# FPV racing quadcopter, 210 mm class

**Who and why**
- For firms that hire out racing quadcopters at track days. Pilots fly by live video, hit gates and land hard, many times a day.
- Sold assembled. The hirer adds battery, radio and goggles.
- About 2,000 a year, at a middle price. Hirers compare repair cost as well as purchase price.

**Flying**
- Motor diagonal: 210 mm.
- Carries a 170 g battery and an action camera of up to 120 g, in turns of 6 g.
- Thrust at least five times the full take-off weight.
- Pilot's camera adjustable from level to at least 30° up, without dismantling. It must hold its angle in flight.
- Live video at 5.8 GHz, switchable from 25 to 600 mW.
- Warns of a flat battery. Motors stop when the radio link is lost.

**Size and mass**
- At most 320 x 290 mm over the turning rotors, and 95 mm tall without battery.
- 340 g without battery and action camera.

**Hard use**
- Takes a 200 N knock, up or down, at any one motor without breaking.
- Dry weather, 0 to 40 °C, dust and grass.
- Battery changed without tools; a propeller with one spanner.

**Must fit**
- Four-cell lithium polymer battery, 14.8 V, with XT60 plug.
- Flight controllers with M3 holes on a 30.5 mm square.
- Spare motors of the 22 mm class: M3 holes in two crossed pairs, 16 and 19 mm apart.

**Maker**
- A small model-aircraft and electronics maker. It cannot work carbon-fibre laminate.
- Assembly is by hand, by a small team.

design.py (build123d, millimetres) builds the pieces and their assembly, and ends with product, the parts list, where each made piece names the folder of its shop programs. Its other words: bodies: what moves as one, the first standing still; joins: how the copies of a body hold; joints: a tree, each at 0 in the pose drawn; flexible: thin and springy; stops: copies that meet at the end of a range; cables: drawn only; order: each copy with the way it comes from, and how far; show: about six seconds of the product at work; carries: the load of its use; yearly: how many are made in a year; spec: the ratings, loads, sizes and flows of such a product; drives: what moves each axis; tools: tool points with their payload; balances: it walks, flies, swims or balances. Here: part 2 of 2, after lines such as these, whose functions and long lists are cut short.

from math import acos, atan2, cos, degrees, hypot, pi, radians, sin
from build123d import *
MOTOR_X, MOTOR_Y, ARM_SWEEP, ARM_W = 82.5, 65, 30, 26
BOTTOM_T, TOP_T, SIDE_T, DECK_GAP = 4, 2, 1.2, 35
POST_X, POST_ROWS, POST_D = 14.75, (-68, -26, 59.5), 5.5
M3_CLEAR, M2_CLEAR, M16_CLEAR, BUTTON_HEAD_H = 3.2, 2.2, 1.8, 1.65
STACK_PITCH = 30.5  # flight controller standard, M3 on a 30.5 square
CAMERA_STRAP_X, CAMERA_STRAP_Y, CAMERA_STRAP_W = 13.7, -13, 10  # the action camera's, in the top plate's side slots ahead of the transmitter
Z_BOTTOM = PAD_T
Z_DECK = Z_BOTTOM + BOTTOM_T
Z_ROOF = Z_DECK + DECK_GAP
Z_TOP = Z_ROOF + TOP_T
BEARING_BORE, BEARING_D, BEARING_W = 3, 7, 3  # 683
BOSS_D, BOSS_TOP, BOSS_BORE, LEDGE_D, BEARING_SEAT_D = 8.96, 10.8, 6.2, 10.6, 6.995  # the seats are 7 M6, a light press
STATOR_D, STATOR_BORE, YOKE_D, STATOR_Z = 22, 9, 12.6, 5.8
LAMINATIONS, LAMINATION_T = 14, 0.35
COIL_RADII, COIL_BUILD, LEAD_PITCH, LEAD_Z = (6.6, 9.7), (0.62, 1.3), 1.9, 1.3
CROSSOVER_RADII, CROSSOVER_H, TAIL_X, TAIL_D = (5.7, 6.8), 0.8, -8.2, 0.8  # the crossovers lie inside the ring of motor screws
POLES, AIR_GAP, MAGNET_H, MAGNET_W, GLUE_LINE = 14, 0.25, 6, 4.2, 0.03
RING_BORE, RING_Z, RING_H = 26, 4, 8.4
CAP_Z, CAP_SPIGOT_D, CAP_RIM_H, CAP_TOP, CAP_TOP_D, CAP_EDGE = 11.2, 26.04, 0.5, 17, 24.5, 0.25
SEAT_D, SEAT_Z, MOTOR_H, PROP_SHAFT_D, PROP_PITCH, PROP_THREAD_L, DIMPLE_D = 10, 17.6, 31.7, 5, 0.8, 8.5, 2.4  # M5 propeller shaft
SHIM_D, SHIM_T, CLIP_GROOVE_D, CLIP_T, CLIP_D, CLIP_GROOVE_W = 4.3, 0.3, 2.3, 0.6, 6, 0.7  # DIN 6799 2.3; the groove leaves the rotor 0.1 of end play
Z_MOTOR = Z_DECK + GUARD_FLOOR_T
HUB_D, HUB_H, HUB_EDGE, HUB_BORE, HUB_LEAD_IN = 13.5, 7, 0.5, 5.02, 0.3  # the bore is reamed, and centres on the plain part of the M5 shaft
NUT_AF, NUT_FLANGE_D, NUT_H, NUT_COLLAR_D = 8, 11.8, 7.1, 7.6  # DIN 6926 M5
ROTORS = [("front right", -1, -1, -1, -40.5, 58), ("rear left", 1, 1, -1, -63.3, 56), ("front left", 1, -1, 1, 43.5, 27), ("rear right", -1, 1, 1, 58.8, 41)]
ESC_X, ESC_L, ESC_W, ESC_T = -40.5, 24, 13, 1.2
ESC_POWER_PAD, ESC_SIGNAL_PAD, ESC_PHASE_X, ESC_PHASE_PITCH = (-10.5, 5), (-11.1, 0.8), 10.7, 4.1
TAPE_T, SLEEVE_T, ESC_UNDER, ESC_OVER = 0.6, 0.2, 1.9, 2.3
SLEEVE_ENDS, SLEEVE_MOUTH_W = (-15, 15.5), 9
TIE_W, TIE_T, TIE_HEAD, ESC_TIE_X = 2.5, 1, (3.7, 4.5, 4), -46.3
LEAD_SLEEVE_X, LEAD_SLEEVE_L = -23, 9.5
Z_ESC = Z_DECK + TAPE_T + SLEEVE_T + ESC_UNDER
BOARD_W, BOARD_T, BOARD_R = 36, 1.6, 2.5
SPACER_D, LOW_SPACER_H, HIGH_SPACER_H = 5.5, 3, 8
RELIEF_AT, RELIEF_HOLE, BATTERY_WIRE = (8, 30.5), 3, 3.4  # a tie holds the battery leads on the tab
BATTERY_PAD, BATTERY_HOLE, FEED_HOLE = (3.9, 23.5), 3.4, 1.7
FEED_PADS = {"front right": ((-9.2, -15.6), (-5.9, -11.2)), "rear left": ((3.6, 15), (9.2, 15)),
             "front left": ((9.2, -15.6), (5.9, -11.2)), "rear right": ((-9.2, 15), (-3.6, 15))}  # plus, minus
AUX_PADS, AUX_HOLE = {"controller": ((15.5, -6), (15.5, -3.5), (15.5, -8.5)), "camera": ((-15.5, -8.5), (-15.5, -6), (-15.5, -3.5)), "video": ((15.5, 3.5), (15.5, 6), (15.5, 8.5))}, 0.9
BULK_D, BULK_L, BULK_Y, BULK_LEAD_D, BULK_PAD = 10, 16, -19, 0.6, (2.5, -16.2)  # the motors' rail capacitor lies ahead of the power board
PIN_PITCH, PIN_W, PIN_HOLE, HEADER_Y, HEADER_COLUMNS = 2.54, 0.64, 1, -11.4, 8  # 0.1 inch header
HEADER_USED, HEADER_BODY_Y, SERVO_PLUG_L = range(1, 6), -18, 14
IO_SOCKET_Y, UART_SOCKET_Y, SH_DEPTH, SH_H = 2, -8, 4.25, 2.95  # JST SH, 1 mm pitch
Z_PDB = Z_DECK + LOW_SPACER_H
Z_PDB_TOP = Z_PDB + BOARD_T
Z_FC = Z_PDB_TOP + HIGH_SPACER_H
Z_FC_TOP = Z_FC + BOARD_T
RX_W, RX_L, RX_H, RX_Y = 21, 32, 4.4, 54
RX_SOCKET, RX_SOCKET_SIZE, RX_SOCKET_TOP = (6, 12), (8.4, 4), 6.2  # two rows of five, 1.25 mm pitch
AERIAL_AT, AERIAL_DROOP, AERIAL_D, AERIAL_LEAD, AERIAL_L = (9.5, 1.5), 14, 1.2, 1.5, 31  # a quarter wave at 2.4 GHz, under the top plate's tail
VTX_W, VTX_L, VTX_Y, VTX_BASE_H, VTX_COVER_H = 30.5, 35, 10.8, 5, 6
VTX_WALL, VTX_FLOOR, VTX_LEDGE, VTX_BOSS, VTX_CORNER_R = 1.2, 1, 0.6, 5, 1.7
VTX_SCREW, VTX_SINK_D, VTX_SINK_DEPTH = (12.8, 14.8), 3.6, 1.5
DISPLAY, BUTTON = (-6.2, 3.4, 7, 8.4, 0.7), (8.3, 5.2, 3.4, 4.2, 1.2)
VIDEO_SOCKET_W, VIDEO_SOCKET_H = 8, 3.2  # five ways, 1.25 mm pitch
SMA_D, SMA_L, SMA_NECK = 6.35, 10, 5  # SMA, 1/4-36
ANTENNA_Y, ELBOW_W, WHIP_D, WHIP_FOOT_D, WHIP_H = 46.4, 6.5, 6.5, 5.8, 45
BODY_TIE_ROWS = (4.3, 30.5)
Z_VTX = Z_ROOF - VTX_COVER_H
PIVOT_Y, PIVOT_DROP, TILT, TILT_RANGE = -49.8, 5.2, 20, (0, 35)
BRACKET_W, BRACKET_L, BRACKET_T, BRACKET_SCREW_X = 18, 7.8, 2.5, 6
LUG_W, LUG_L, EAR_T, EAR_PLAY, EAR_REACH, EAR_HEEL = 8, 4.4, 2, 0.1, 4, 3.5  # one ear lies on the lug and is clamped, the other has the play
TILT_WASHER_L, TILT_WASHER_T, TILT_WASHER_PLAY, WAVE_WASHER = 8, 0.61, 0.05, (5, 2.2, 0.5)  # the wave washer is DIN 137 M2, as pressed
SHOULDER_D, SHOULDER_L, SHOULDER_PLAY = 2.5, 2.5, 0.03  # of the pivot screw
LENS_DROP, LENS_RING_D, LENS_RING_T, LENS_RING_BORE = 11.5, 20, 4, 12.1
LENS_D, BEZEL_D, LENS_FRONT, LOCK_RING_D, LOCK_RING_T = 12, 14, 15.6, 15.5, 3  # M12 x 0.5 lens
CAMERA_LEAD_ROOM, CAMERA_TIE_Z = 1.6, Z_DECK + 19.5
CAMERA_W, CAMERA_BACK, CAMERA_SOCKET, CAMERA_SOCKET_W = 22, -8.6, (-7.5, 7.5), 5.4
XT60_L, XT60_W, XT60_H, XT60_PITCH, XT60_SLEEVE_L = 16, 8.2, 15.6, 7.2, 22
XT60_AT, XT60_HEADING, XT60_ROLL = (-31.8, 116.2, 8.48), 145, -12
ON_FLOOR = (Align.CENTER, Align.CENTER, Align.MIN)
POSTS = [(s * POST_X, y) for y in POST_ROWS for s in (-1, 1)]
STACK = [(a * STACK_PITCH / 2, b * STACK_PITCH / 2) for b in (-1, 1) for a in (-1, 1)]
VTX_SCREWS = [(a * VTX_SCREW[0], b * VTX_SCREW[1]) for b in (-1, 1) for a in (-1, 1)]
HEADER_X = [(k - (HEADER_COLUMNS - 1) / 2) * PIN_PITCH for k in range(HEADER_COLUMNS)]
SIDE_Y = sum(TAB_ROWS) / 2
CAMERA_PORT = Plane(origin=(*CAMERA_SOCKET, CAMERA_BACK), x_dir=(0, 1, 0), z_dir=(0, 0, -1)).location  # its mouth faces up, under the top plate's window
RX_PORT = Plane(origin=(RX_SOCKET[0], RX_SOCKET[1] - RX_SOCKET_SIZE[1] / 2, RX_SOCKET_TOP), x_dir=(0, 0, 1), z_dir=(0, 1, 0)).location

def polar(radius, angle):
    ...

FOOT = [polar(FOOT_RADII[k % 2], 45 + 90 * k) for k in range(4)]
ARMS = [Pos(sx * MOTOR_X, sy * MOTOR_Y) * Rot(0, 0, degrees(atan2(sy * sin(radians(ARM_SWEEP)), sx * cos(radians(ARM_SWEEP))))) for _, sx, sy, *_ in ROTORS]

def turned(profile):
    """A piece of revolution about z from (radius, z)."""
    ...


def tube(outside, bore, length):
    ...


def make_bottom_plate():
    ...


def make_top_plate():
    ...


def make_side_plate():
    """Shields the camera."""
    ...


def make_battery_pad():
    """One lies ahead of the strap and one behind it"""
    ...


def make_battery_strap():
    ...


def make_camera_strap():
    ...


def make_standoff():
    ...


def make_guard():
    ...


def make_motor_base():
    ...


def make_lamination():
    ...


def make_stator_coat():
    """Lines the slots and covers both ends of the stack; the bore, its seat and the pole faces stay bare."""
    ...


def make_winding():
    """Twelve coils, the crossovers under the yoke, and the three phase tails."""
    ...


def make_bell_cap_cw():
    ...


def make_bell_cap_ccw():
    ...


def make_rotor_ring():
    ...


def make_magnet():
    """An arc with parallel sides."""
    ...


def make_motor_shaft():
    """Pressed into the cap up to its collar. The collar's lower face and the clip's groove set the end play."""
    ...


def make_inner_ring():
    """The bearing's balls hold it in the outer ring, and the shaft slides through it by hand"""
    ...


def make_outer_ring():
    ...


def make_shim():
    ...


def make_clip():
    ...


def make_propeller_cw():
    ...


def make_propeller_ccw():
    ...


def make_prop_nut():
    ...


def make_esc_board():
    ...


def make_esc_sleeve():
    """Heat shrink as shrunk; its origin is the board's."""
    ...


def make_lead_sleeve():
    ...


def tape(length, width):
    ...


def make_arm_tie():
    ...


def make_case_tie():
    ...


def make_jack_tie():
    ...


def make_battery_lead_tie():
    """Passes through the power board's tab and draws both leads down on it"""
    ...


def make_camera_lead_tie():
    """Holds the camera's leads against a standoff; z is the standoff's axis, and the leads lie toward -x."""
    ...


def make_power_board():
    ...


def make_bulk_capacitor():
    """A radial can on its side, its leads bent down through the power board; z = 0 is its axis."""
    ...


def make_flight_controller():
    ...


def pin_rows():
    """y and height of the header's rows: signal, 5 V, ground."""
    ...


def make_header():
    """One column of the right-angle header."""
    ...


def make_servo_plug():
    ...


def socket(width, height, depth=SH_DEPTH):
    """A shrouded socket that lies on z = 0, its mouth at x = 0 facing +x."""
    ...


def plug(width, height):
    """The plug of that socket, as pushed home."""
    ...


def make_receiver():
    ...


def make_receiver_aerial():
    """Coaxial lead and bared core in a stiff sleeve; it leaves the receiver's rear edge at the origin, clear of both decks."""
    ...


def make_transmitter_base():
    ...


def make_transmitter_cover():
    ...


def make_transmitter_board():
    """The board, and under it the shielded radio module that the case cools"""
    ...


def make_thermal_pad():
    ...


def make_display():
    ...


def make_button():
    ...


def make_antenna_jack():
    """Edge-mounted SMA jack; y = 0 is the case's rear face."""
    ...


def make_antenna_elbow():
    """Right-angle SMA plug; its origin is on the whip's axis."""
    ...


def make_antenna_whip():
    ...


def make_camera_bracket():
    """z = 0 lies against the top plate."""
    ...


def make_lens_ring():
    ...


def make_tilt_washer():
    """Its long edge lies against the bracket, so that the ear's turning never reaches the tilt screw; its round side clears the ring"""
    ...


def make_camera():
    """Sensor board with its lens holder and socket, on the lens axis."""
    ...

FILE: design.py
def make_lens():
    with BuildPart() as lens:
        add(turned([(0, -6), (LENS_D / 2, -6), (LENS_D / 2, 11.5), (BEZEL_D / 2, 12), (BEZEL_D / 2, LENS_FRONT - 0.4), (BEZEL_D / 2 - 0.4, LENS_FRONT),
                    (5, LENS_FRONT), (4.6, LENS_FRONT - 0.8), (0, LENS_FRONT - 0.8)]))
        with BuildSketch(Plane.XZ):
            with BuildLine():
                RadiusArc((0, LENS_FRONT + 0.3), (4.4, LENS_FRONT - 0.8), 10)
                Polyline((4.4, LENS_FRONT - 0.8), (0, LENS_FRONT - 0.8), (0, LENS_FRONT + 0.3))
            make_face()
        revolve(axis=Axis.Z)
    return lens.part


def make_lock_ring():
    with BuildPart() as ring:
        with BuildSketch():
            Circle(LOCK_RING_D / 2)
            Circle(LENS_D / 2, mode=Mode.SUBTRACT)
            with PolarLocations(LOCK_RING_D / 2 + 0.15, 24):
                Circle(0.55, mode=Mode.SUBTRACT)
        extrude(amount=LOCK_RING_T)
    return ring.part


# ---------------------------------------------------------------- Battery plug: x runs from its solder cups to its mouth
def make_battery_plug():
    w, h = XT60_W / 2, XT60_H / 2
    keyed = [(w, -h), (w, h - 2.6), (w - 2.6, h), (2.6 - w, h), (-w, h - 2.6), (-w, -h)]
    with BuildPart() as housing:
        with BuildSketch(Plane.YZ):
            Polygon(*keyed, align=None)
        extrude(amount=XT60_L)
        with BuildSketch(Plane.YZ.offset(XT60_L)):
            Polygon(*keyed, align=None)
            offset(amount=-0.8)
        extrude(amount=-8, mode=Mode.SUBTRACT)
        with Locations((4, -w, -1), (4, w, -1)):
            Box(5, 0.8, 9, mode=Mode.SUBTRACT)  # finger grips
        with BuildSketch(Plane.YZ.offset(-4)):
            with GridLocations(0, XT60_PITCH, 1, 2):
                Circle(1.75)
        extrude(amount=XT60_L + 3)
    return housing.part


def make_plug_sleeve():
    with BuildPart() as sleeve:
        add(turned([(1.75, 0), (2.4, 0), (2.4, 5), (2.1, 6.5), (2.1, XT60_SLEEVE_L), (1.75, XT60_SLEEVE_L)]))
    return sleeve.part


# ---------------------------------------------------------------- Screws and nuts
def screw_blank(d, length, head_d, rim_h, head_h, crown_d):
    with BuildPart(mode=Mode.PRIVATE) as screw:
        with BuildSketch(Plane.XZ):
            with BuildLine():
                Polyline((crown_d / 2, head_h), (0, head_h), (0, -length), (0.38 * d, -length), (d / 2, 0.12 * d - length), (d / 2, 0), (head_d / 2, 0), (head_d / 2, rim_h))
                RadiusArc((crown_d / 2, head_h), (head_d / 2, rim_h), 0.55 * head_d)
            make_face()
        revolve(axis=Axis.Z)
    return screw.part


def button_screw(length):
    """ISO 7380 M3."""
    with BuildPart() as screw:
        add(screw_blank(3, length, 5.7, 0.3, BUTTON_HEAD_H, 2.5))
        with BuildSketch(Plane.XY.offset(BUTTON_HEAD_H)):
            RegularPolygon(1, 6, major_radius=False)
        extrude(amount=-1.1, mode=Mode.SUBTRACT)
    return screw.part


def pan_screw(d, length):
    """ISO 7045, cross recess."""
    with BuildPart() as screw:
        add(screw_blank(d, length, 2 * d, 0.35 * d, 0.8 * d, 1.2 * d))
        with Locations((0, 0, 0.8 * d)):
            Box(1.1 * d, 0.25 * d, d, mode=Mode.SUBTRACT)
            Box(0.25 * d, 1.1 * d, d, mode=Mode.SUBTRACT)
    return screw.part


def make_pivot_screw():
    """M2 shoulder screw: the shoulder seats on the lug at z = 0, and the free ear turns on it."""
    with BuildPart() as screw:
        add(turned([(0, -3), (0.76, -3), (1, -2.76), (1, 0), (SHOULDER_D / 2, 0), (SHOULDER_D / 2, SHOULDER_L), (2.25, SHOULDER_L), (2.25, SHOULDER_L + 1.5), (0, SHOULDER_L + 1.5)]))
        with BuildSketch(Plane.XY.offset(SHOULDER_L + 1.5)):
            RegularPolygon(0.75, 6, major_radius=False)
        extrude(amount=-1.1, mode=Mode.SUBTRACT)
    return screw.part


def make_stack_nut():
    """ISO 10511 M3."""
    with BuildPart() as nut:
        with BuildSketch():
            RegularPolygon(2.75, 6, major_radius=False)
        extrude(amount=2.4)
        with Locations((0, 0, 2.4)):
            Cone(2.6, 2.2, 1.6, align=ON_FLOOR)
        Hole(1.5)
    return nut.part


# ---------------------------------------------------------------- Places
FLIP = Rot(180, 0, 0)
MOTORS = [arm * Pos(0, 0, Z_MOTOR) for arm in ARMS]
BELLS = [Pos(sx * MOTOR_X, sy * MOTOR_Y, Z_MOTOR) * Rot(0, 0, bell) for _, sx, sy, _, _, bell in ROTORS]
PROPS = [Pos(sx * MOTOR_X, sy * MOTOR_Y, Z_MOTOR + SEAT_Z) * Rot(0, 0, angle) for _, sx, sy, _, angle, _ in ROTORS]
ESCS = [arm * Pos(ESC_X, 0, Z_ESC) for arm in ARMS]
BEARING_ZS = (0, BOSS_TOP - BEARING_W)
FC_SIDES = [Pos(s * BOARD_W / 2, 0, Z_FC_TOP) for s in (-1, 1)]
IO_PORTS = [side * Pos(0, IO_SOCKET_Y) * Rot(0, 0, turn) for side, turn in zip(FC_SIDES, (180, 0))]
UART_PORTS = [side * Pos(0, UART_SOCKET_Y) * Rot(0, 0, turn) for side, turn in zip(FC_SIDES, (180, 0))]
RECEIVER = Pos(0, RX_Y, Z_DECK + TAPE_T)
VTX = Pos(0, VTX_Y, Z_VTX)
VIDEO_PORT = VTX * Pos(0, -VTX_L / 2) * Rot(0, 0, -90)
PIVOT = Pos(0, PIVOT_Y, Z_ROOF - PIVOT_DROP)
LENS_RING = PIVOT * Pos(-EAR_PLAY / 2, 0) * Rot(90 - TILT, 0, 0)
CAMERA = LENS_RING * Pos(0, -LENS_DROP)
CLAMPED_EAR = PIVOT * Rot(0, 90, 0) * Pos(0, 0, LUG_W / 2 + EAR_T)
MAGNETS = [[bell * Rot(0, 0, k * 360 / POLES) * Pos(0, 0, CAP_Z) for bell in BELLS for k in range(start, POLES, 2)] for start in (0, 1)]
XT60 = Pos(*XT60_AT) * Rot(0, 0, XT60_HEADING) * Rot(XT60_ROLL, 0, 0)

if __name__ == "__main__":
    side_plate, standoff, guard, battery_pad = make_side_plate(), make_standoff(), make_guard(), make_battery_pad()
    motor_base, lamination, stator_coat, winding = make_motor_base(), make_lamination(), make_stator_coat(), make_winding()
    cap_cw, cap_ccw, rotor_ring, magnet, shaft = make_bell_cap_cw(), make_bell_cap_ccw(), make_rotor_ring(), make_magnet(), make_motor_shaft()
    inner_ring, outer_ring, shim, clip = make_inner_ring(), make_outer_ring(), make_shim(), make_clip()
    prop_cw, prop_ccw, prop_nut = make_propeller_cw(), make_propeller_ccw(), make_prop_nut()
    esc_board, esc_sleeve, esc_tape, arm_tie, lead_sleeve = make_esc_board(), make_esc_sleeve(), tape(ESC_L, ESC_W - 2), make_arm_tie(), make_lead_sleeve()
    low_spacer, high_spacer, stack_nut = tube(SPACER_D, M3_CLEAR, LOW_SPACER_H), tube(SPACER_D, M3_CLEAR, HIGH_SPACER_H), make_stack_nut()
    header, servo_plug, plug_sleeve = make_header(), make_servo_plug(), make_plug_sleeve()
    io_socket, io_plug, uart_socket = socket(10, SH_H), plug(10, SH_H), socket(6, SH_H)
    m3x6, m3x8, m3x10, m3x25 = button_screw(6), button_screw(8), button_screw(10), button_screw(25)
    bracket_screw, case_screw, tilt_screw = pan_screw(1.6, 4), pan_screw(1.6, 8), pan_screw(2, 6)
    assembly = Compound(children=[
        Pos(0, 0, Z_BOTTOM) * make_bottom_plate(),  # Bottom plate-1
        Pos(0, 0, Z_ROOF) * make_top_plate(),  # Top plate-1
        *[Pos(s * POST_X - SIDE_T / 2, SIDE_Y, Z_DECK) * Plane.YZ.location * side_plate for s in (-1, 1)],  # Side plate
        *[Pos(x, y, Z_DECK) * standoff for x, y in POSTS],  # Standoff
        *[Pos(x, y, Z_TOP) * m3x6 for x, y in POSTS],  # Top screw
        *[Pos(x, y, Z_BOTTOM) * FLIP * m3x10 for x, y in POSTS],  # Bottom screw
        *[Rot(0, 0, turn) * battery_pad for turn in (0, 180)],  # Battery pad
        make_battery_strap(),  # Battery strap-1
        Pos(0, CAMERA_STRAP_Y) * make_camera_strap(),  # Camera strap-1
        *[arm * Pos(0, 0, Z_DECK) * guard for arm in ARMS],  # Motor guard
        *[arm * Pos(x, y, Z_BOTTOM) * FLIP * m3x8 for arm in ARMS for x, y in FOOT],  # Motor screw
        *[motor * motor_base for motor in MOTORS],  # Motor base
        *[motor * Pos(0, 0, STATOR_Z + k * LAMINATION_T) * lamination for motor in MOTORS for k in range(LAMINATIONS)],  # Lamination
        *[motor * Pos(0, 0, STATOR_Z) * stator_coat for motor in MOTORS],  # Stator coat
        *[motor * winding for motor in MOTORS],  # Winding
        *[motor * Pos(0, 0, z) * outer_ring for motor in MOTORS for z in BEARING_ZS],  # Bearing outer ring
        *[motor * Pos(0, 0, z) * inner_ring for motor in MOTORS for z in BEARING_ZS],  # Bearing inner ring
        *[bell * cap_cw for bell in BELLS[:2]],  # Bell cap CW
        *[bell * cap_ccw for bell in BELLS[2:]],  # Bell cap CCW
        *[bell * Pos(0, 0, RING_Z) * rotor_ring for bell in BELLS],  # Rotor ring
        *[place * magnet for place in MAGNETS[0]],  # Magnet
        *[place * magnet for place in MAGNETS[1]],  # South magnet
        *[bell * shaft for bell in BELLS],  # Motor shaft
        *[motor * Pos(0, 0, -SHIM_T) * shim for motor in MOTORS],  # Shim
        *[motor * Pos(0, 0, -SHIM_T - CLIP_T) * clip for motor in MOTORS],  # Shaft clip
        *[place * prop_cw for place in PROPS[:2]],  # Propeller CW
        *[place * prop_ccw for place in PROPS[2:]],  # Propeller CCW
        *[place * Pos(0, 0, HUB_H) * prop_nut for place in PROPS[:2]],  # Silver nut
        *[place * Pos(0, 0, HUB_H) * prop_nut for place in PROPS[2:]],  # Black nut
        *[esc * esc_board for esc in ESCS],  # Speed controller
        *[esc * esc_sleeve for esc in ESCS],  # Controller sleeve
        *[arm * Pos(ESC_X, 0, Z_DECK) * esc_tape for arm in ARMS],  # Controller tape
        *[arm * Pos(ESC_TIE_X, 0) * Rot(0, 0, 90) * arm_tie for arm in ARMS],  # Arm tie
        *[motor * Pos(LEAD_SLEEVE_X, 0, LEAD_Z) * lead_sleeve for motor in MOTORS],  # Lead sleeve
        *[Pos(x, y, Z_BOTTOM) * FLIP * m3x25 for x, y in STACK],  # Stack screw
        *[Pos(x, y, Z_DECK) * low_spacer for x, y in STACK],  # Low spacer
        Pos(0, 0, Z_PDB) * make_power_board(),  # Power board-1
        Pos(0, BULK_Y - BULK_L / 2, Z_DECK) * tape(BULK_D - 2, BULK_L - 2),  # Capacitor tape-1
        Pos(0, BULK_Y, Z_DECK + TAPE_T + BULK_D / 2) * make_bulk_capacitor(),  # Bulk capacitor-1
        Pos(0, RELIEF_AT[1]) * make_battery_lead_tie(),  # Battery lead tie-1
        *[Pos(x, y, Z_PDB_TOP) * high_spacer for x, y in STACK],  # High spacer
        Pos(0, 0, Z_FC) * make_flight_controller(),  # Flight controller-1
        *[Pos(x, y, Z_FC_TOP) * stack_nut for x, y in STACK],  # Stack nut
        *[Pos(HEADER_X[k], 0, Z_FC_TOP) * header for k in HEADER_USED],  # Output header
        *[Pos(HEADER_X[k], HEADER_BODY_Y - PIN_PITCH, Z_FC_TOP) * servo_plug for k in HEADER_USED],  # Servo plug
        *[port * io_socket for port in IO_PORTS],  # Receiver socket
        *[port * io_plug for port in IO_PORTS],  # Receiver plug
        *[port * uart_socket for port in UART_PORTS],  # Serial socket
        Pos(0, RX_Y - 4, Z_DECK) * tape(17, 24),  # Receiver tape-1
        RECEIVER * make_receiver(),  # Receiver-1
        RECEIVER * RX_PORT * plug(*RX_SOCKET_SIZE),  # Harness plug-1
        RECEIVER * Pos(AERIAL_AT[0], RX_L / 2, AERIAL_AT[1]) * make_receiver_aerial(),  # Receiver aerial-1
        VTX * make_transmitter_base(),  # Transmitter base-1
        VTX * make_transmitter_cover(),  # Transmitter cover-1
        VTX * Pos(0, 0, VTX_FLOOR - VTX_BASE_H) * make_thermal_pad(),  # Thermal pad-1
        VTX * make_transmitter_board(),  # Transmitter board-1
        VTX * Pos(*DISPLAY[:2]) * make_display(),  # Channel display-1
        VTX * Pos(*BUTTON[:2]) * make_button(),  # Channel button-1
        VIDEO_PORT * socket(VIDEO_SOCKET_W, VIDEO_SOCKET_H),  # Video socket-1
        VIDEO_PORT * plug(VIDEO_SOCKET_W, VIDEO_SOCKET_H),  # Video plug-1
        VTX * Pos(0, VTX_L / 2) * make_antenna_jack(),  # Antenna jack-1
        *[VTX * Pos(x, y, VTX_COVER_H - VTX_SINK_DEPTH) * case_screw for x, y in VTX_SCREWS],  # Case screw
        Pos(0, ANTENNA_Y, Z_VTX) * make_antenna_elbow(),  # Antenna elbow-1
        Pos(0, ANTENNA_Y, Z_VTX + ELBOW_W / 2) * make_antenna_whip(),  # Antenna whip-1
        Pos(0, BODY_TIE_ROWS[0]) * make_case_tie(),  # Case tie-1
        Pos(0, BODY_TIE_ROWS[1]) * make_jack_tie(),  # Jack tie-1
        Pos(-POST_X, POST_ROWS[1], CAMERA_TIE_Z) * Rot(0, 180, 0) * make_camera_lead_tie(),  # Camera lead tie-1
        Pos(0, PIVOT_Y, Z_ROOF) * make_camera_bracket(),  # Camera bracket-1
        *[Pos(s * BRACKET_SCREW_X, PIVOT_Y, Z_TOP) * bracket_screw for s in (-1, 1)],  # Bracket screw
        CLAMPED_EAR * make_tilt_washer(),  # Tilt washer-1
        CLAMPED_EAR * Pos(0, 0, TILT_WASHER_T) * tube(*WAVE_WASHER),  # Wave washer-1
        CLAMPED_EAR * Pos(0, 0, TILT_WASHER_T + WAVE_WASHER[2]) * tilt_screw,  # Tilt screw-1
        PIVOT * Rot(0, -90, 0) * Pos(0, 0, LUG_W / 2) * make_pivot_screw(),  # Pivot screw-1
        LENS_RING * make_lens_ring(),  # Lens ring-1
        CAMERA * make_camera(),  # Camera-1
        CAMERA * CAMERA_PORT * plug(CAMERA_SOCKET_W, SH_H),  # Camera plug-1
        CAMERA * make_lens(),  # Lens-1
        CAMERA * Pos(0, 0, LENS_RING_T / 2) * make_lock_ring(),  # Lock ring-1
        XT60 * make_battery_plug(),  # Battery plug-1
        XT60 * Pos(0, 0, -XT60_PITCH / 2) * Rot(0, -90, 0) * plug_sleeve,  # Plus sleeve-1
        XT60 * Pos(0, 0, XT60_PITCH / 2) * Rot(0, -90, 0) * plug_sleeve,  # Minus sleeve-1
    ])

# ---------------------------------------------------------------- Wiring
# Rails: the pack (four cells, 14.8 V, 100 A peak) comes in at the XT60 plug and reaches the power board on two 14 AWG leads.
#   14.8 V, 25 A peak to each speed controller on two 18 AWG leads; each drives its motor's three phases on 20 AWG leads, with 30 A at most.
#   A controller times its commutation and governs the speed to 25,000 rpm, where the propeller gives 10 N and asks 27 A of the motor, 24 A of the pack;
#   it throttles back when its processor's own sensor passes 100 C.
#   5 V, 1.5 A from the power board's converter: the camera, and through a diode the flight controller (servo plug 5) and the receiver. USB can't feed back.
#   12 V, 0.5 A from the power board's second converter: video transmitter.
# Protection: a 2 A fuse feeds both converters, and they limit their own current. The motors' rail has no fuse, as on all racers;
#   a 470 uF capacitor and a suppressor diode take its ripple and its braking spikes.
#   A TVS array behind the flight controller's USB socket clamps both data lines and the socket's 5 V
#   The white lead of servo plug 5 brings the pack's voltage to the flight controller, which sounds its buzzer at 3.5 V a cell
#   and sends the voltage to the pilot's radio by the receiver's telemetry lead.
# Signals: receiver to the flight controller's two side sockets; its outputs 1 to 4 to the speed controllers (white, with a black ground);
#   camera through the power board to the transmitter (yellow). The gyroscope and accelerometer are on the flight controller.
# The motors have no brake or encoder. There is no stop button: the radio disarms, the failsafe cuts, and the plug isolates.
def at(place, x, y, z):
    return tuple((place * Pos(x, y, z)).position)


def way(place, x, y, z):
    return tuple(Vector(at(place, x, y, z)) - place.position)


def wire(d, colour, *points):
    """A lead through points of the frame; a point that is a list already names its body, and its direction."""
    return {"d": d, "finish": f"{INSULATION[colour]} plastic", "through": [p if isinstance(p, list) else ["frame", p] for p in points]}


def beside(route, shift):
    """The way of a lead that runs with another."""
    return [tuple(Vector(point) + Vector(shift)) for point in route]


def over_deck(*points):
    """A way whose heights count from the top of the bottom plate."""
    return [(x, y, Z_DECK + z) for x, y, z in points]


INSULATION = {"red": "#d5303a", "black": "#1e1e20", "white": "#f0f0f0", "yellow": "#e8cf4a", "green": "#2f9e78", "blue": "#4a78c8"}

FEED_WIRE, PHASE_WIRE, SIGNAL_WIRE, HARNESS_WIRE = 2.1, 1.6, 1.1, 0.9
PLUG_END = HEADER_BODY_Y - PIN_PITCH - SERVO_PLUG_L
# From the power board to each speed controller: plus, minus.
FEED_WAYS = [(over_deck((-14.5, -19.8, 7.4), (-21.3, -22.5, 8.3), (-27, -30.4, 7.9), (-29.1, -38.6, 5.8)),
              over_deck((-6.4, -16.5, 5.9), (-9.5, -20.3, 5), (-15, -21.3, 4.3), (-23.5, -26, 2.9), (-30, -30.3, 4))),
             (over_deck((9.5, 20.5, 8), (16.4, 29.2, 8.4), (20.7, 37.8, 6.9), (28.5, 40.7, 5.1)), over_deck((13.5, 21.5, 5.8), (19.6, 28, 3.4), (27, 31.8, 3.8))),
             (over_deck((14.7, -20, 7), (19.9, -24.6, 5.3), (25.6, -29.9, 3), (32.6, -31.7, 4.1)),
              over_deck((6.4, -16.5, 5.9), (9.5, -20.3, 5), (16, -21.9, 3.6), (20.5, -28, 1.7), (25.4, -35.3, 2.6))),
             (over_deck((-12.8, 22, 5.9), (-18.5, 31, 4.6), (-25, 34.1, 4.4), (-32.6, 32.2, 5)), over_deck((-9.2, 21, 8), (-14, 31, 7.2), (-21, 37.6, 3.2), (-28, 40.2, 4.1)))]
# From each servo plug to its speed controller: the white lead; the black one runs under it.
SIGNAL_COLUMNS = (1, 3, 4, 2)
SIGNAL_WAYS = [over_deck((-8, -37, 12.9), (-9.5, -31, 10.9), (-10.5, -24.5, 10.9), (-15, -21.2, 10.9), (-19.5, -24.5, 10.9), (-22, -30.5, 7.4), (-25, -35, 4), (-30, -37, 3.8)),
               over_deck((2, -37.5, 13.2), (4.8, -29, 11.2), (5, -18, 10), (6.5, 0, 10.9), (8.5, 17, 11.7), (13, 25.5, 11.9), (19.5, 30.5, 10.9), (27, 34.7, 6.4)),
               over_deck((5.5, -37, 12.9), (8.5, -31, 11.5), (10.5, -24.5, 11), (15, -21.2, 10.4), (21, -23.6, 9.4), (25, -27.5, 7.9), (27.5, -33.5, 6.6), (31.5, -37.3, 5.6)),
               over_deck((-3.8, -37.5, 13), (-5.3, -29, 10.8), (-5, -18, 10), (-1.5, -4, 10.9), (-2, 9, 10.9), (-8.5, 17.5, 11.4), (-13, 26.5, 11.9), (-20, 33.8, 9.4), (-27.4, 37.6, 6.4))]
BATTERY_WAYS = {"red": over_deck((-4.2, 40, 7.1), (-4.3, 51, 7.6), (-3.7, 64, 7.2), (0.2, 79, 3.8), (-3.4, 90.4, -1.4)),
                "black": over_deck((2.6, 40, 7.2), (0.3, 51, 8.2), (-0.7, 64, 9.4), (-0.4, 78.5, 8.6), (-3.9, 89.9, 5.2))}
CONTROLLER_WAY = over_deck((8.3, PLUG_END - 3.5, 15.4), (10.5, -35, 8.5), (9, -28, 7.5), (8.3, -20, 8.6), (9, -13, 8.8), (12, -7.5, 8.6))
VIDEO_WAY = over_deck((0.5, -12.5, 27.9), (5.5, -13.2, 24.4), (12, -9, 22.4), (13.5, -3, 20.9), (11, 8, 19.4), (10.8, 17.5, 18.9), (11, 21.5, 14.9), (11, 18, 10.4), (11.3, 11, 8.9))
CAMERA_WAY = over_deck((-11.5, -9, 8.4), (-9, -15, 9.4), (-8.6, -22, 11.9))
# From the tie to the camera, a loop under the top plate: the leads stay plugged in with that plate raised by 45 mm.
CAMERA_SLACK = over_deck((-10.5, -24.5, 27.5), (-4, -20.5, 31), (6, -20.5, 31.5), (10.8, -24.5, 31.5), (7, -28.8, 31.5), (-5, -28.8, 31.8), (-10.3, -32, 31.3), (-10, -37.5, 30))
# The receiver's harness as side, pin and colour: pin 1 is ground, pin 2 is 5 V, pins 3 to 5 are channels, pin 6 is telemetry.
HARNESS = [(-1, 5, "blue"), (-1, 4, "green"), (-1, 3, "yellow"), (-1, 2, "red"), (-1, 1, "black"), (1, 3, "white"), (1, 4, "red"), (1, 5, "blue"), (1, 6, "black")]
IO_PINS = 8

cables = []
for k, (name, *_) in enumerate(ROTORS):
    esc, motor = ESCS[k], MOTORS[k]
    for colour, side, pad, route in zip(("red", "black"), (1, -1), FEED_PADS[name], FEED_WAYS[k]):
        y, z = side * ESC_POWER_PAD[1], ESC_T + FEED_WIRE / 2
        cables.append(wire(FEED_WIRE, colour, (*pad, Z_PDB_TOP + FEED_WIRE / 2), *route, ["frame", at(esc, SLEEVE_ENDS[0], y, z), way(esc, 1, 0, 0)], at(esc, ESC_POWER_PAD[0], y, z)))
    for colour, row, drop in (("white", 0, 0), ("black", 2, 1.2)):
        x, z, y = HEADER_X[SIGNAL_COLUMNS[k]], Z_FC_TOP + pin_rows()[row][1], ESC_SIGNAL_PAD[1] * (row - 1)
        loop = [(x, PLUG_END - 4.3, z - 3.5)] if row == 0 else []
        cables.append(wire(SIGNAL_WIRE, colour, ["frame", (x, PLUG_END, z), (0, -1, 0)], *loop, *beside(SIGNAL_WAYS[k][:1], (0, drop, -drop)), *beside(SIGNAL_WAYS[k][1:], (0, 0, -drop)),
                           ["frame", at(esc, SLEEVE_ENDS[0], y, ESC_T + 0.6), way(esc, 1, 0, 0)], at(esc, ESC_SIGNAL_PAD[0], y, ESC_T + SIGNAL_WIRE / 2)))
    for phase in (-1, 0, 1):
        y = phase * LEAD_PITCH
        cables.append(wire(PHASE_WIRE, "black", at(esc, ESC_PHASE_X, phase * ESC_PHASE_PITCH, ESC_T + PHASE_WIRE / 2), at(esc, ESC_L / 2 + 2, phase * 2.9, ESC_T + 0.4),
                           ["frame", at(motor, LEAD_SLEEVE_X, y, LEAD_Z), way(motor, 1, 0, 0)], at(motor, LEAD_SLEEVE_X + LEAD_SLEEVE_L, y, LEAD_Z), at(motor, TAIL_X - TAIL_D / 2, y, LEAD_Z)))
for side, (colour, route) in zip((-1, 1), BATTERY_WAYS.items()):
    cables.append(wire(BATTERY_WIRE, colour, *[["frame", (side * BATTERY_PAD[0], y, Z_PDB_TOP + BATTERY_WIRE / 2), (0, 1, 0)] for y in (BATTERY_PAD[1], RELIEF_AT[1])], *route,
                       *[["frame", at(XT60, x, 0, side * XT60_PITCH / 2), way(XT60, 1, 0, 0)] for x in (-XT60_SLEEVE_L, -4)]))
for pad, (colour, row) in zip(AUX_PADS["controller"], (("red", 1), ("black", 2), ("white", 0))):
    spread = row - 1
    cables.append(wire(SIGNAL_WIRE, colour, ["frame", (HEADER_X[HEADER_USED[-1]], PLUG_END, Z_FC_TOP + pin_rows()[row][1]), (0, -1, 0)],
                       *beside(CONTROLLER_WAY[:2], (0, 1.1 * spread, -0.7 * spread)), *beside(CONTROLLER_WAY[2:], (1.15 * spread, 0, 0)), ["frame", (*pad, Z_PDB_TOP), (0, 0, -1)]))
for j, colour in enumerate(("red", "black", "yellow")):
    spread = j - 1
    cables.append(wire(HARNESS_WIRE, colour, ["frame", at(VIDEO_PORT, 1.8, 1.25 * spread - 1.25, VIDEO_SOCKET_H / 2), (0, -1, 0)], *beside(VIDEO_WAY, (0.6 * spread, 0.5 * spread, 0.7 * spread)),
                       ["frame", (*AUX_PADS["video"][j], Z_PDB_TOP), (0, 0, -1)]))
    tied = (POST_D / 2 + 0.65 - POST_X, POST_ROWS[1] + 0.95 * spread, CAMERA_TIE_Z)
    cables.append(wire(HARNESS_WIRE, colour, ["frame", (*AUX_PADS["camera"][j], Z_PDB_TOP), (0, 0, 1)], *beside(CAMERA_WAY, (0.7 * spread, 0.6 * spread, 0.4 * spread)), ["frame", tied, (0, 0, 1)],
                       *beside(CAMERA_SLACK, (0.4 * spread, 0, 0.9 * spread)), ["camera", at(CAMERA * CAMERA_PORT, 1.8, 1.25 * spread, SH_H / 2), way(CAMERA * CAMERA_PORT, -1, 0, 0)]))
for j, (s, pin, colour) in enumerate(HARNESS):  # it passes above and beside the way of a USB plug
    y, lane = IO_SOCKET_Y + s * (pin - (IO_PINS + 1) / 2), j % 5 - 2
    twist = [(8.3 + polar(1.5, 40 * j + 60 * t)[0], 40 + 5 * t, 15.4 + polar(1.5, 40 * j + 60 * t)[1]) for t in range(5)]
    route = over_deck((21 * s - 0.5, y + 0.8, 19.2), (s * 17, y + 2, 22), (s * 6 + 2 - 0.7 * lane, 14 + 0.7 * lane, 22.2), (8.2 + 1.6 * s - 0.9 * lane, 29, 21 - 0.6 * s), *twist)
    cables.append(wire(HARNESS_WIRE, colour, ["frame", (s * (BOARD_W / 2 + 1.8), y, Z_FC_TOP + SH_H / 2), (s, 0, 0)], *route,
                       ["frame", at(RECEIVER * RX_PORT, 1.8, 1.25 * lane, (RX_SOCKET_SIZE[1] + 1.25 * s) / 2), (0, 0, -1)]))


# ---------------------------------------------------------------- Product
def copies(name, count, first=0):
    return [f"{name}-{first + k + 1}" for k in range(count)]


def thread(male, d, pitch, start, end):
    return {"male": male, "d": d, "pitch": pitch, "from": start, "to": end}


def put(names, direction=(0, 0, 1), travel=30):
    return {"put": [names] if isinstance(names, str) else names, "from": direction, "travel": travel}


def first(name):
    return {"put": [name]}


DOWN = (0, 0, -1)
CAPS = copies("Bell cap CW", 2) + copies("Bell cap CCW", 2)
PROPELLERS = copies("Propeller CW", 2) + copies("Propeller CCW", 2)
PROP_NUTS = copies("Silver nut", 2) + copies("Black nut", 2)
bodies, joins, joints, drives, motor_steps, arm_steps = {"frame": ["Bottom plate-1"]}, [], [], [], [], []
for k, (name, sx, sy, *_) in enumerate(ROTORS):
    n, inward = k + 1, way(ARMS[k], -1, 0, 0)
    base, ring, shaft_copy = f"Motor base-{n}", f"Rotor ring-{n}", f"Motor shaft-{n}"
    stack, coat = copies("Lamination", LAMINATIONS, k * LAMINATIONS), f"Stator coat-{n}"
    north, south = (copies(pole, POLES // 2, k * POLES // 2) for pole in ("Magnet", "South magnet"))
    magnets = north + south
    inner, outer = copies("Bearing inner ring", 2, 2 * k), copies("Bearing outer ring", 2, 2 * k)
    bodies[f"{name} rotor"] = [CAPS[k], ring, shaft_copy, *magnets, *inner, f"Shim-{n}", f"Shaft clip-{n}", PROPELLERS[k], PROP_NUTS[k]]
    joints.append({"name": name, "type": "hinge", "on": "frame", "moves": f"{name} rotor", "at": [sx * MOTOR_X, sy * MOTOR_Y, Z_MOTOR + STATOR_Z], "axis": [0, 0, 1]})
    drives.append({"joint": name, "by": [f"Winding-{n}", ring], "rated": 0.06, "peak": 0.12, "speed": 150000})  # 15 A and 30 A at 4.15 mN m an ampere; 25,000 rpm
    joins += [[sheet, base, "glue"] for sheet in stack] + [[m, ring, "glue"] for m in magnets] + [[o, base, "press"] for o in outer]
    joins += [[lower, upper, "glue"] for lower, upper in zip(stack, stack[1:])]  # the strip carries bonding varnish
    joins += [[coat, stack[0], "glue"], [coat, stack[-1], "glue"], [f"Winding-{n}", coat, "tie"]]
    joins += [[ring, CAPS[k], "press"]]  # with retaining compound as well
    joins += [[f"Controller sleeve-{n}", f"Speed controller-{n}", "crimp"]]  # shrunk on by heat
    joins += [[shaft_copy, CAPS[k], "press"], [f"Shaft clip-{n}", shaft_copy, "snap"],
              [f"Controller tape-{n}", "Bottom plate-1", "glue"], [f"Controller tape-{n}", f"Controller sleeve-{n}", "glue"],
              [f"Arm tie-{n}", "Bottom plate-1", "tie"], [f"Arm tie-{n}", f"Controller sleeve-{n}", "tie"]]
    motor_steps += [
        # The sheets are stacked on a mandrel with the bore's flat and baked, then coated and wound; the three motor leads are soldered to the tails here.
        {"group": f"stator {n}", "steps": [first(stack[0]), *[put(sheet, travel=5) for sheet in stack[1:]], {"put": [coat], "in_place": "poured"}, {"put": [f"Winding-{n}"], "in_place": "wound"}]},
        # The finished bell is spun on its shaft and balanced to 0.03 g mm with epoxy putty under the cap's roof
        {"group": f"bell {n}", "steps": [first(CAPS[k]), put(shaft_copy, DOWN), put(ring, DOWN), put(north, DOWN), put(south, DOWN)]},
        {"group": f"motor {n}", "steps": [first(base), put([outer[0], inner[0]], DOWN), put([outer[1], inner[1]]), put(f"@stator {n}"), put(f"@bell {n}"),
                                          put(f"Shim-{n}", DOWN), put(f"Shaft clip-{n}", inward)]}]
    # The bare controller, with its supply and signal leads on it, is soldered to the motor's leads on the arm. Only then is its sleeve slid on and shrunk.
    arm_steps += [put(f"Motor guard-{n}"), put(f"@motor {n}"), put(copies("Motor screw", 4, 4 * k), DOWN), put(f"Lead sleeve-{n}", inward, 10),
                  put(f"Controller tape-{n}"), put(f"Speed controller-{n}"), put(f"Controller sleeve-{n}", inward), {"put": [f"Arm tie-{n}"], "in_place": "tied"}]

bodies["camera"] = ["Lens ring-1", "Camera-1", "Camera plug-1", "Lens-1", "Lock ring-1"]
joints.append({"name": "camera tilt", "type": "hinge", "on": "frame", "moves": "camera", "at": at(PIVOT, 0, 0, 0), "axis": [-1, 0, 0],
               "range": [limit - TILT for limit in TILT_RANGE], "holds_by": ["Tilt washer-1", "Lens ring-1"]})
FC_PARTS = copies("Output header", len(HEADER_USED)) + copies("Receiver socket", 2) + copies("Serial socket", 2)
VTX_PARTS = ["Channel display-1", "Channel button-1", "Video socket-1", "Antenna jack-1"]
joins += [[part, "Flight controller-1", "solder"] for part in FC_PARTS] + [[part, "Transmitter board-1", "solder"] for part in VTX_PARTS]
# Plugs hold by their sprung contacts and pull out by hand
joins += [[f"Servo plug-{k + 1}", f"Output header-{k + 1}", "press"] for k in range(len(HEADER_USED))]
joins += [[f"Receiver plug-{n}", f"Receiver socket-{n}", "press"] for n in (1, 2)] + [["Video plug-1", "Video socket-1", "press"]]
joins += [["Camera plug-1", "Camera-1", "press"], ["Harness plug-1", "Receiver-1", "press"]]
joins += [[f"{pole} sleeve-1", "Battery plug-1", "crimp"] for pole in ("Plus", "Minus")]  # shrunk on by heat
joins += [["Thermal pad-1", "Transmitter base-1", "glue"]]  # it clings by its own tack
joins += [[pad, "Bottom plate-1", "glue"] for pad in copies("Battery pad", 2)]  # cut from self-adhesive sheet
joins += [["Antenna whip-1", "Antenna elbow-1", "crimp"], ["Receiver aerial-1", "Receiver-1", "solder"], ["Battery strap-1", "Bottom plate-1", "tie"],
          ["Bulk capacitor-1", "Power board-1", "solder"], ["Capacitor tape-1", "Bottom plate-1", "glue"], ["Capacitor tape-1", "Bulk capacitor-1", "glue"],
          ["Receiver tape-1", "Bottom plate-1", "glue"], ["Receiver tape-1", "Receiver-1", "glue"],
          ["Camera strap-1", "Top plate-1", "tie"],
          ["Case tie-1", "Top plate-1", "tie"], ["Case tie-1", "Transmitter base-1", "tie"], ["Jack tie-1", "Top plate-1", "tie"], ["Jack tie-1", "Antenna jack-1", "tie"],
          ["Camera lead tie-1", "Standoff-3", "tie"], ["Battery lead tie-1", "Power board-1", "tie"]]

SIGHT = way(CAMERA, 0, 0, 1)
order = [
    *motor_steps,
    {"group": "controller board", "steps": [first("Flight controller-1"), *[put(part) for part in FC_PARTS]]},
    {"group": "radio board", "steps": [first("Transmitter board-1"), put(VTX_PARTS[:3]), put("Antenna jack-1", (0, 1, 0))]},
    {"group": "antenna", "steps": [first("Antenna elbow-1"), put("Antenna whip-1")]},
    {"group": "transmitter", "steps": [first("Transmitter base-1"), put("Thermal pad-1"), put("@radio board"), put("Transmitter cover-1"), put(copies("Case screw", 4)),
                                       put("@antenna", (0, 1, 0))]},
    {"group": "lens", "steps": [first("Lens-1"), put("Lock ring-1", way(CAMERA, 0, 0, -1))]},
    {"group": "camera", "steps": [first("Lens ring-1"), put("Camera-1", way(CAMERA, 0, 0, -1)), put("@lens", SIGHT)]},
    {"group": "roof", "steps": [first("Top plate-1"), {"put": ["Camera strap-1"], "in_place": "threaded"}, put("Camera bracket-1", DOWN), put(copies("Bracket screw", 2)), put("@camera", DOWN),
                                *[put(name, (1, 0, 0)) for name in ("Tilt washer-1", "Wave washer-1", "Tilt screw-1")], put("Pivot screw-1", (-1, 0, 0)), put("@transmitter", DOWN, 60),
                                {"put": ["Case tie-1"], "in_place": "tied"}, {"put": ["Jack tie-1"], "in_place": "tied"},
                                put("Video plug-1", (0, -1, 0), 10), put("Camera plug-1", way(CAMERA * CAMERA_PORT, 1, 0, 0), 5)]},
    {"group": "battery lead", "steps": [first("Battery plug-1"), put(["Plus sleeve-1", "Minus sleeve-1"], way(XT60, -1, 0, 0))]},
    # On the bench's hot plate the power board gets its capacitor, the battery leads and the three plugged leads.
    {"group": "supply", "steps": [first("Power board-1"), put("Bulk capacitor-1"), {"put": ["Battery lead tie-1"], "in_place": "tied"}]},
    {"group": "receiver", "steps": [first("Receiver-1"), put("Receiver aerial-1", (0, 1, 0))]},
    first("Bottom plate-1"), *arm_steps, {"put": ["Battery strap-1"], "in_place": "threaded"},
    put(copies("Stack screw", 4), DOWN), put(copies("Low spacer", 4)), put("Capacitor tape-1"), put("@supply"), put("@battery lead"),
    # The speed controllers' supply leads are soldered in from above, before the flight controller covers their pads.
    put(copies("High spacer", 4)), put("@controller board"), put(copies("Stack nut", 4)), *[put(name, (0, -1, 0)) for name in copies("Servo plug", len(HEADER_USED))],
    put("Receiver plug-1", (-1, 0, 0), 10), put("Receiver plug-2", (1, 0, 0), 10), put("Receiver tape-1"), put("@receiver"), put("Harness plug-1"),
    put(copies("Standoff", 6)), put(copies("Bottom screw", 6), DOWN), put(copies("Battery pad", 2), DOWN), {"put": ["Camera lead tie-1"], "in_place": "tied"},
    # The camera and the transmitter are plugged in while the roof is held above the frame.
    put(copies("Side plate", 2), travel=45), put("@roof", travel=45), put(copies("Top screw", 6)),
    put(PROPELLERS), put(PROP_NUTS)]

LAMINATE = {"material": "FR4", "finish": "#38383c plastic"}
RED_ALUMINIUM = {"material": "aluminium 6061-T6", "finish": "#d9353f anodised aluminium"}
CAP_ALUMINIUM = {**RED_ALUMINIUM, "material": "aluminium 7075-T6"}
PROP_PLASTIC = {"material": "PA6-GF30", "finish": "#2b2e36 plastic"}
BLACK_SCREW = {"finish": "blackened steel"}  # screws in tapped metal go in with medium thread locker, which is no join here
TIE = {"bought": "cable tie 2.5 x 100", "material": "PA6", "finish": "black plastic", "flexible": True, "grams": 0.3}
WHITE_NYLON = {"material": "PA6", "finish": "white plastic"}
BLACK_NYLON = {"material": "PA6", "finish": "black plastic"}
MAGNET = {"material": "neodymium", "finish": "nickel", "grams": 0.33}
FOAM_TAPE = {"bought": "double-sided foam tape 0.6 mm", "material": "foam", "finish": "black foam"}
PROP_THREAD = ([0, 0, MOTOR_H], [0, 0, MOTOR_H - PROP_THREAD_L])
SMA_PITCH = 25.4 / 36
SMA_END = VTX_Y + VTX_L / 2 + SMA_L - ANTENNA_Y
SPIN = {name: turning for name, _, _, turning, *_ in ROTORS}

product = {
    "name": "210 mm FPV racing quadcopter",
    "yearly": 2000,
    "pieces": {
        "Bottom plate": {"folder": "bottom_plate", **LAMINATE},
        "Top plate": {"folder": "top_plate", **LAMINATE},
        "Side plate": {"folder": "side_plate", **LAMINATE},
        "Battery pad": {"folder": "battery_pad", "material": "rubber EPDM", "finish": "black rubber"},
        "Standoff": {"folder": "standoff", "material": "aluminium 6061-T6", "finish": "#7a3fa0 anodised aluminium"},
        "Motor guard": {"folder": "motor_guard", "material": "PA6", "finish": "#dc3545 plastic"},
        "Motor base": {"folder": "motor_base", **RED_ALUMINIUM},
        "Lamination": {"folder": "lamination", "material": "electrical steel M270-35A", "finish": "steel"},
        "Bell cap CW": {"folder": "bell_cap_cw", **CAP_ALUMINIUM, "threads": [thread(True, PROP_SHAFT_D, PROP_PITCH, *PROP_THREAD)]},  # left-hand
        "Bell cap CCW": {"folder": "bell_cap_ccw", **CAP_ALUMINIUM, "threads": [thread(True, PROP_SHAFT_D, PROP_PITCH, *PROP_THREAD)]},
        "Rotor ring": {"folder": "rotor_ring", "material": "mild steel S235", "finish": "blackened steel"},  # black zinc
        "Motor shaft": {"folder": "motor_shaft", "material": "stainless steel 420", "finish": "steel"},
        "Propeller CW": {"folder": "propeller_cw", **PROP_PLASTIC},
        "Propeller CCW": {"folder": "propeller_ccw", **PROP_PLASTIC},
        "Speed controller": {"folder": "speed_controller", "material": "FR4", "finish": "#1c1d20 plastic"},
        "Power board": {"folder": "power_board", "material": "FR4", "finish": "#1c1d20 plastic"},
        "Flight controller": {"folder": "flight_controller", "material": "FR4", "finish": "#1c1d20 plastic"},
        "Transmitter base": {"folder": "transmitter_base", "material": "aluminium 6061-T6", "finish": "#3c3c3c anodised aluminium"},
        "Transmitter cover": {"folder": "transmitter_cover", "material": "aluminium 6061-T6", "finish": "aluminium"},
        "Camera bracket": {"folder": "camera_bracket", **RED_ALUMINIUM},
        "Lens ring": {"folder": "lens_ring", **RED_ALUMINIUM},
        "Tilt washer": {"folder": "tilt_washer", "material": "stainless steel 304", "finish": "steel"},
        "Stator coat": {"bought": "insulating epoxy resin for stators, class F", "material": "epoxy", "finish": "#4f8a3c plastic", "grams": 0.2},
        "Winding": {"bought": "enamelled copper wire, stator winding of a 2205 brushless motor, 2300 rpm/V 14.8 V, 30 A peak", "material": "copper", "finish": "copper", "grams": 4.5},
        "Magnet": {"bought": "N52 arc magnet 6 x 4.2 x 1.7, north face inward", **MAGNET},
        "South magnet": {"bought": "N52 arc magnet 6 x 4.2 x 1.7, south face inward", **MAGNET},
        "Bearing outer ring": {"bought": "BEARING 683"},
        "Bearing inner ring": {"bought": "BEARING 683"},
        "Shim": {"bought": "brass shim washer 3 x 4.3 x 0.3", "material": "brass C260", "finish": "brass"},
        "Shaft clip": {"bought": "DIN6799 2.3"},
        "Silver nut": {"bought": "flanged nylon-insert lock nut DIN 6926 M5, left-hand", "material": "steel", "finish": "chrome", "grams": 1.6, "threads": [thread(False, PROP_SHAFT_D, PROP_PITCH, [0, 0, 0], [0, 0, NUT_H])]},
        "Black nut": {"bought": "flanged nylon-insert lock nut DIN 6926 M5", "material": "steel", "finish": "blackened steel", "grams": 1.6, "threads": [thread(False, PROP_SHAFT_D, PROP_PITCH, [0, 0, 0], [0, 0, NUT_H])]},
        "Top screw": {"bought": "ISO7380 M3x6", **BLACK_SCREW},
        "Bottom screw": {"bought": "ISO7380 M3x10", **BLACK_SCREW},
        "Motor screw": {"bought": "ISO7380 M3x8", **BLACK_SCREW},
        "Stack screw": {"bought": "ISO7380 M3x25", **BLACK_SCREW},
        "Bracket screw": {"bought": "ISO7045 M1.6x4", **BLACK_SCREW},
        "Tilt screw": {"bought": "ISO7045 M2x6", **BLACK_SCREW},
        "Wave washer": {"bought": "DIN137 M2"},
        "Pivot screw": {"bought": "shoulder screw M2, shoulder 2.5 x 2.5", "material": "steel", **BLACK_SCREW, "threads": [thread(True, 2, 0.4, [0, 0, 0], [0, 0, -3])]},
        "Case screw": {"bought": "ISO7045 M1.6x8", "finish": "zinc steel"},
        "Stack nut": {"bought": "ISO10511 M3", **BLACK_SCREW},
        "Low spacer": {"bought": "nylon spacer 3.2 x 5.5 x 3", **BLACK_NYLON},
        "High spacer": {"bought": "nylon spacer 3.2 x 5.5 x 8", **BLACK_NYLON},
        "Controller sleeve": {"bought": "clear heat shrink sleeve 12 mm", "material": "PVC", "finish": "clear", "flexible": True},
        "Lead sleeve": {"bought": "heat shrink sleeve 5 mm", "material": "PVC", "finish": "black plastic", "flexible": True},
        "Plus sleeve": {"bought": "heat shrink sleeve 5 mm, red", "material": "PVC", "finish": "#c8303c plastic", "flexible": True},
        "Minus sleeve": {"bought": "heat shrink sleeve 5 mm, black", "material": "PVC", "finish": "black plastic", "flexible": True},
        "Controller tape": FOAM_TAPE,
        "Receiver tape": FOAM_TAPE,
        "Capacitor tape": FOAM_TAPE,
        "Bulk capacitor": {"bought": "low-ESR electrolytic capacitor 470 uF 35 V, 10 x 16", "material": "aluminium", "finish": "#20242c plastic", "grams": 2},
        "Battery strap": {"bought": "nylon hook-and-loop battery strap 20 x 200", "material": "PA6", "finish": "black fabric", "flexible": True, "grams": 3},
        "Camera strap": {"bought": "nylon hook-and-loop strap 10 x 250", "material": "PA6", "finish": "black fabric", "flexible": True, "grams": 2},
        "Arm tie": TIE,
        "Case tie": {**TIE, "bought": "cable tie 2.5 x 150"},
        "Jack tie": {**TIE, "bought": "cable tie 2.5 x 120"},
        "Camera lead tie": TIE,
        "Battery lead tie": TIE,
        "Thermal pad": {"bought": "thermal pad 20 x 19 x 1", "material": "silicone", "finish": "grey rubber"},
        "Output header": {"bought": "right-angle pin header, three rows, 2.54 mm", "material": "brass C260", "finish": "tin", "grams": 0.25},
        "Servo plug": {"bought": "servo plug, three ways, 2.54 mm", **BLACK_NYLON},
        "Receiver socket": {"bought": "JST SH socket, eight ways", "material": "PA6", "finish": "#eee4d2 plastic"},
        "Serial socket": {"bought": "JST SH socket, four ways", "material": "PA6", "finish": "#eee4d2 plastic"},
        "Receiver plug": {"bought": "JST SH plug, eight ways", **WHITE_NYLON},
        "Harness plug": {"bought": "plug, two rows of five ways, 1.25 mm", **WHITE_NYLON},
        "Camera plug": {"bought": "plug, three ways, 1.25 mm", **WHITE_NYLON},
        "Receiver aerial": {"bought": "2.4 GHz quarter-wave coaxial whip, sleeved", "material": "copper", "finish": "#d8d8dc plastic", "grams": 0.2},
        "Receiver": {"bought": "2.4 GHz receiver, six channels and telemetry, 5 V 60 mA, sleeved", "material": "FR4", "finish": "#24503a plastic", "grams": 6},
        "Transmitter board": {"bought": "5.8 GHz video transmitter module 25 to 600 mW, 12 V 0.3 A", "material": "FR4", "finish": "#24503a plastic", "grams": 6},
        "Channel display": {"bought": "one-digit LED display", "material": "ABS", "finish": "#45484e plastic"},
        "Channel button": {"bought": "tact switch 4.4 x 5.2", "material": "PA6", "finish": "#eee4d2 plastic"},
        "Video socket": {"bought": "socket, five ways, 1.25 mm", **WHITE_NYLON},
        "Video plug": {"bought": "plug, five ways, 1.25 mm", **WHITE_NYLON},
        "Antenna jack": {"bought": "SMA edge jack", "material": "brass C360", "finish": "gold", "grams": 1.7, "threads": [thread(True, SMA_D, SMA_PITCH, [0, SMA_L, 0], [0, 3, 0])]},
        "Antenna elbow": {"bought": "right-angle SMA plug", "material": "brass C360", "finish": "gold", "grams": 3.5, "threads": [thread(False, SMA_D, SMA_PITCH, [0, SMA_END, 0], [0, SMA_END - 5, 0])]},
        "Antenna whip": {"bought": "5.8 GHz sleeve dipole", "material": "PVC", "finish": "#e0263c plastic", "grams": 2},
        "Camera": {"bought": "700 TVL board camera, 5 V 80 mA, with M12 holder", "material": "FR4", "finish": "black plastic", "grams": 4, "threads": [thread(False, LENS_D, 0.5, [0, 0, -2], [0, 0, -7])]},
        "Lens": {"bought": "M12 lens, 2.8 mm", "material": "glass", "finish": "#202226 plastic", "grams": 4, "threads": [thread(True, LENS_D, 0.5, [0, 0, -6], [0, 0, 10])]},
        "Lock ring": {"bought": "M12 lens lock ring", "material": "aluminium 6061-T6", "finish": "black plastic", "threads": [thread(False, LENS_D, 0.5, [0, 0, 0], [0, 0, LOCK_RING_T])]},
        "Battery plug": {"bought": "XT60 plug, 60 A, 100 A peak", "material": "PA6", "finish": "#f5b942 plastic", "grams": 3.5},
    },
    "bodies": bodies,
    "joins": joins,
    "joints": joints,
    "stops": [{"joint": "camera tilt", "at": limit - TILT, "between": ["Lens ring-1", "Camera bracket-1"]} for limit in TILT_RANGE],
    "drives": drives,
    "tools": [{"on": "Top plate-1", "at": [0, 0, Z_TOP], "payload_kg": 0.29}],  # a 120 g action camera here and a 170 g pack under the bottom plate, taken together
    "carries": [{"on": ["Bottom plate-1"], "newtons": 10}, {"on": ["Top plate-1"], "newtons": 7}],  # pack and action camera at 6 g
    "balances": True,
    "cables": cables,
    "order": order,
    "show": [{"move": {"camera tilt": -TILT}, "seconds": 0.7},
             {"move": {"camera tilt": TILT_RANGE[1] - TILT}, "seconds": 0.8},
             {"move": {name: 360 * turning for name, turning in SPIN.items()}, "seconds": 1.5},
             {"move": {"camera tilt": 0, **{name: 2880 * turning for name, turning in SPIN.items()}}, "seconds": 3, "steady": True}],
    "spec": {"grams": 340,
             "volts": 14.8,
             "mates": [["Flight controller-1", f"holes {STACK_PITCH}"]],
             "loads": [{"on": cap, "newtons": 10, "way": [0, 0, 1]} for cap in CAPS]},
}
